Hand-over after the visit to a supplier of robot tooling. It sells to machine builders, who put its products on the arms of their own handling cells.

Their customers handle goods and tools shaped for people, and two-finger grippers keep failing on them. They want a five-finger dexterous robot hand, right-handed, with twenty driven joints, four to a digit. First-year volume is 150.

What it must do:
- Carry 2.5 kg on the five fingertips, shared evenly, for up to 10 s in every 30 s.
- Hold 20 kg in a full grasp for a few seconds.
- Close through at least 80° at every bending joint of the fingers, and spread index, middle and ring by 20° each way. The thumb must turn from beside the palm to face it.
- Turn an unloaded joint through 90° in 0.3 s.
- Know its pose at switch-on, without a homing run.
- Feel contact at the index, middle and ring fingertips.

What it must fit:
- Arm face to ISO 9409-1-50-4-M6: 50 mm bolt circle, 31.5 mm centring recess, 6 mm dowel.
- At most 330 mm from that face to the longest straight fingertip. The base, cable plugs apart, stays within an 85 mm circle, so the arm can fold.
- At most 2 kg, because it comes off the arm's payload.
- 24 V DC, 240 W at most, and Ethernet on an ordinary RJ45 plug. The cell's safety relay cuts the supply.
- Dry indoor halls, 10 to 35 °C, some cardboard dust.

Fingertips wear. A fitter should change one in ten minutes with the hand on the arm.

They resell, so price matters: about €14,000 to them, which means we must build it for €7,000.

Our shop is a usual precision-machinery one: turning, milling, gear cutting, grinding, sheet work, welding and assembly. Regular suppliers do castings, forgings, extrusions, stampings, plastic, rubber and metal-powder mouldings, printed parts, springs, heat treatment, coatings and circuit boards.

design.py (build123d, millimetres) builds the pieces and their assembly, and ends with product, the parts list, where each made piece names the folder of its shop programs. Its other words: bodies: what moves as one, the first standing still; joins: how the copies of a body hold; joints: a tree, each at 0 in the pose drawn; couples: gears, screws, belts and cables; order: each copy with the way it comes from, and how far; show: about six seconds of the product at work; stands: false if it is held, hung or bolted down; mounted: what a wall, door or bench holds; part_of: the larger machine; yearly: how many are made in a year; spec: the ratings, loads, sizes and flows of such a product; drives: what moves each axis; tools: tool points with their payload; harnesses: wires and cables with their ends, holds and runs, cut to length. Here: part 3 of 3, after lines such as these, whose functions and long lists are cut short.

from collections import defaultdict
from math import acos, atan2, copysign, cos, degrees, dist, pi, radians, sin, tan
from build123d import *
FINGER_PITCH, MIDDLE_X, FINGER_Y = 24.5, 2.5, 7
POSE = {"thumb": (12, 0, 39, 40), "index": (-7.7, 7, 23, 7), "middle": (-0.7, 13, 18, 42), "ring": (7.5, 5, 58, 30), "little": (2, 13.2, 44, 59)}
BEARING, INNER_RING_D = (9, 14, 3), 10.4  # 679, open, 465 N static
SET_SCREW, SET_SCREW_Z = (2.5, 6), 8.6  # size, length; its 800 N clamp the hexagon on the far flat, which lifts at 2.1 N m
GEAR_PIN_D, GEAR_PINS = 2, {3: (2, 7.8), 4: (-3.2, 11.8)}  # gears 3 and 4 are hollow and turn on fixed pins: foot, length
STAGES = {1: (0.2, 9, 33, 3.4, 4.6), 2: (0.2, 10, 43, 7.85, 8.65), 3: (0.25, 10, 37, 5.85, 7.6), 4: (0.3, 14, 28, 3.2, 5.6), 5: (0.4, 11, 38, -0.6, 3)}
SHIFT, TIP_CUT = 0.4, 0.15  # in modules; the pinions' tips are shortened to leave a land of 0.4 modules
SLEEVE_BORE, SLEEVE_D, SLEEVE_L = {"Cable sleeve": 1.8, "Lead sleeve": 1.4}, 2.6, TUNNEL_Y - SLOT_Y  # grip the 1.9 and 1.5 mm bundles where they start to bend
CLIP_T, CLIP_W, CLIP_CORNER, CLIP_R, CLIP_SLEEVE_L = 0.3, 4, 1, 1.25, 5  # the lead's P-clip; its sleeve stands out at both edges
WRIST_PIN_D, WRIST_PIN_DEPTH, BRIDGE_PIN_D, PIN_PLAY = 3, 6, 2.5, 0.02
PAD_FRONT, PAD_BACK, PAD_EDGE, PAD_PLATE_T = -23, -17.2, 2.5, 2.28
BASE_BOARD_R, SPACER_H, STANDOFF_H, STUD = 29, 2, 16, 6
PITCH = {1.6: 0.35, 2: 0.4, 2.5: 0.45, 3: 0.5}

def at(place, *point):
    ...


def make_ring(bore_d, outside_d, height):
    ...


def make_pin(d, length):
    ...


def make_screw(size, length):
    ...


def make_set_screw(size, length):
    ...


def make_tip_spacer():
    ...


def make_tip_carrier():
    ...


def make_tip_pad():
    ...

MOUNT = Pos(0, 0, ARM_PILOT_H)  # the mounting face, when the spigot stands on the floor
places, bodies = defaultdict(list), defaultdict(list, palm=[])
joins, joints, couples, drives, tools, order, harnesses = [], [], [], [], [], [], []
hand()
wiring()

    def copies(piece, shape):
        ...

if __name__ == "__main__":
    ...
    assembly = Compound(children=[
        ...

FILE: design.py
        *copies("Clip sleeve", make_ring(SLEEVE_BORE["Lead sleeve"], SLEEVE_D, CLIP_SLEEVE_L)),  # Clip sleeve
        *copies("Tip spacer", make_tip_spacer()),  # Tip spacer
        *copies("Tip carrier", make_tip_carrier()),  # Tip carrier
        *copies("Tip pad", make_tip_pad()),  # Tip pad
        *copies("Dowel 3x10", make_pin(WRIST_PIN_D, 10)),  # Dowel 3x10
        *copies("Dowel 3x8", make_pin(WRIST_PIN_D, 8)),  # Dowel 3x8
        *copies("Dowel 2.5x8", make_pin(BRIDGE_PIN_D, 8)),  # Dowel 2.5x8

        *copies("Set screw", make_set_screw(*SET_SCREW)),  # Set screw
        *copies("Screw M1.6x3", make_screw(1.6, 3)),  # Screw M1.6x3
        *copies("Screw M1.6x4", make_screw(1.6, 4)),  # Screw M1.6x4
        *copies("Screw M1.6x5", make_screw(1.6, 5)),  # Screw M1.6x5
        *copies("Screw M1.6x8", make_screw(1.6, 8)),  # Screw M1.6x8
        *copies("Screw M2x5", make_screw(2, 5)),  # Screw M2x5
        *copies("Screw M2x6", make_screw(2, 6)),  # Screw M2x6
        *copies("Screw M2x8", make_screw(2, 8)),  # Screw M2x8
        *copies("Screw M2.5x10", make_screw(2.5, 10)),  # Screw M2.5x10
        *copies("Screw M3x6", make_screw(3, 6)),  # Screw M3x6
        *copies("Screw M3x18", make_screw(3, 18)),  # Screw M3x18
    ])


def made(name, material, finish):
    return {name: {"folder": name.lower().replace(" ", "_"), "material": material, "finish": finish}}


def sleeving(bore_d, length):
    return {"bought": f"silicone sleeving {bore_d} x {(SLEEVE_D - bore_d) / 2:g}, cut to {length:g}", "material": "silicone", "finish": "black rubber"}


def grasp(seconds, **digits):
    return {"move": {f"{d} {n + 1}": q - POSE[d][n] for d, angles in digits.items() for n, q in enumerate(angles)}, "seconds": seconds}


GREY, BLASTED, BLACK, WHITE = "#85847e anodised aluminium", "#92918b stainless steel", "#17181c anodised aluminium", "#f0f1ee plastic"
AL7075, AL6061, GEAR_STEEL = "aluminium 7075-T6", "aluminium 6061-T6", "case-hardening steel 16MnCr5"
MOTOR = ("housed brushless inner-rotor motor 14 x 6.6, wound to order, slotted stator in a closed fixed can, 24 V, 30200 rpm, 7.6 mN m/A, 14 ohm, "
         f"0.3 A without end on a metal case, three Hall sensors, solder pins, with {STAGES[1][1]}-tooth pinion of module {STAGES[1][0]}, shift +{SHIFT}")
BALL_BEARING = "ball bearing 679 open {}x{}x{}".format(*BEARING)
SCREWS = [(1.6, 3), (1.6, 4), (1.6, 5), (1.6, 8), (2, 5), (2, 6), (2, 8), (2.5, 10), (3, 6), (3, 18)]
BLACK_SCREWS = [(2, 8), (3, 6), (3, 18)]

product = {
    "name": "Five-finger dexterous robot hand",
    "yearly": 150,
    "pieces": {
        **made("Case", AL6061, GREY), **made("Gear cover", AL6061, GREY), **made("Gear frame", "phosphor bronze", "bronze"),
        **made("Gear 1", GEAR_STEEL, "steel"), **made("Gear 2", GEAR_STEEL, "steel"), **made("Gear 3", GEAR_STEEL, "steel"),
        **made("Arbor 4", GEAR_STEEL, "steel"), **made("Wheel 4", GEAR_STEEL, "steel"),
        **made("Output gear", GEAR_STEEL, "steel"), **made("Drive cheek", AL7075, GREY), **made("Idler cheek", AL7075, GREY),
        **made("Drive bush", "phosphor bronze", "bronze"), **made("Idler bush", "phosphor bronze", "bronze"), **made("Cable guide", "PA6", "black plastic"),
        **made("Knuckle bracket", AL7075, GREY), **made("Thumb bracket", AL7075, GREY), **made("Little crank", AL7075, GREY),
        **made("Thumb cross plate", "stainless steel 303", BLASTED), **made("Little cross plate", "stainless steel 303", BLASTED),
        **made("Tip adapter", "stainless steel 303", BLASTED), **made("Tactile core", "resin", "black plastic"),
        **made("Tactile skin", "rubber NBR", "#23242b rubber"),  # a conductive, carbon-filled compound
        **made("Tip case", AL6061, GREY), **made("Tip spacer", AL6061, GREY), **made("Tip carrier", AL6061, GREY),
        **made("Tip pad", "silicone", "#f0f1ee rubber"), **made("Palm frame", AL6061, BLACK), **made("Finger bridge", AL6061, BLACK),
        **made("Back plate", AL6061, BLACK), **made("Pad plate", "stainless steel 304", "stainless steel"), **made("Palm pad", "silicone", "#f0f1ee rubber"),
        **made("Back cover", "resin", WHITE), **made("Edge cover", "resin", WHITE), **made("Collar", AL6061, BLACK), **made("Base shell", AL6061, BLACK),
        **made("Arm flange", AL6061, BLACK), **made("Socket frame", "brass C360", "nickel"),
        **made("Joint board", "FR4", "green plastic"), **made("Palm board", "FR4", "green plastic"), **made("Tactile board", "FR4", "green plastic"),
        **made("Controller board", "FR4", "green plastic"), **made("Power board", "FR4", "green plastic"),
        **made("Clip cover", AL6061, GREY), **made("Lead clip", "stainless steel 304", "stainless steel"),
        "Motor stator": {"bought": MOTOR, "finish": "steel", "grams": 5.4}, "Motor rotor": {"bought": MOTOR, "finish": "steel", "grams": 0.1},  # the rotor's magnets are weighed with the stator
        "Output bearing outer": {"bought": BALL_BEARING, "finish": "steel", "grams": 0.85},
        "Output bearing inner": {"bought": BALL_BEARING, "finish": "steel", "grams": 0.5},
        "Set screw": {"bought": "ISO4026 M{}x{}".format(*SET_SCREW), "finish": "blackened steel"},
        **{f"Gear pin 2x{length:.0f}": {"bought": f"hardened and ground needle roller DIN 5402 2x{length}, sort -8/-10", "material": "bearing steel 100Cr6", "finish": "steel"}
           for _, length in GEAR_PINS.values()},
        "Arbor bush": {"bought": "oil-filled sintered bronze bush 1.5x3x1.2", "material": "sintered bronze", "finish": "bronze"},
        **{name: sleeving(d, SLEEVE_L) for name, d in SLEEVE_BORE.items()}, "Clip sleeve": sleeving(SLEEVE_BORE["Lead sleeve"], CLIP_SLEEVE_L),
        "Grommet": {"bought": "silicone grommet, bore 1.5, for a 2.5 hole", "material": "silicone", "finish": "black rubber"},
        "Encoder magnet": {"bought": "MAGNET 3x1.5"},  # magnetised across its diameter
        **{f"Dowel {size}": {"bought": f"ISO2338 {size}"} for size in ("2x4", "2.5x8", "3x8", "3x10")},
        "Board spacer": {"bought": "brass spacer 2.7x5x2", "material": "brass C360", "finish": "brass"},
        "Standoff": {"bought": "hexagon standoff M2.5x16, male and female", "material": "brass C360", "finish": "brass",
                     "threads": [{"male": True, "d": 2.5, "pitch": PITCH[2.5], "from": [0, 0, 0], "to": [0, 0, -STUD]},
                                 {"male": False, "d": 2.5, "pitch": PITCH[2.5], "from": [0, 0, STANDOFF_H], "to": [0, 0, STANDOFF_H - 10]}]},
        **{f"Screw M{d}x{length}": {"bought": f"ISO4762 M{d}x{length}", "finish": "blackened steel" if (d, length) in BLACK_SCREWS else "stainless steel"} for d, length in SCREWS},
    },
    "bodies": dict(bodies), "joins": joins, "joints": joints, "couples": couples, "drives": drives,
    "tools": tools + [{"on": "Palm pad-1", "at": at(MOUNT, MIDDLE_X, PAD_FRONT, 135), "payload_kg": 20}],  # the most that an enveloping grasp takes, for seconds at peak torque and shared with the fingers
    "order": order, "harnesses": harnesses,
    "show": [grasp(1.2, thumb=(-5, 0, 5, 5), index=(-16, 0, 0, 0), middle=(0, 0, 0, 0), ring=(14, 0, 0, 0), little=(0, 30, 0, 0)),
             grasp(1.5, thumb=(0, -85, 30, 28), index=(-2, 60, 39, 24), middle=(0, 15, 15, 10), ring=(6, 10, 10, 10), little=(0, 15, 10, 10)),
             grasp(1.0, thumb=(10, -40, 10, 10), index=(-8, 10, 10, 10), middle=(0, 10, 10, 10), ring=(8, 10, 10, 10), little=(20, 20, 10, 10)),
             grasp(1.5, thumb=(5, -100, 25, 45), index=(-8, 45, 50, 35), middle=(0, 45, 50, 35), ring=(4, 42, 50, 35), little=(12, 28, 50, 50)),
             grasp(1.3, **POSE)],
    "stands": False, "mounted": ["Arm flange-1"], "part_of": "robot arm",
    "spec": {"grams": 1760, "volts": 24, "watts": 240, "mates": [["Arm flange-1", "PCD 50"]]},
}
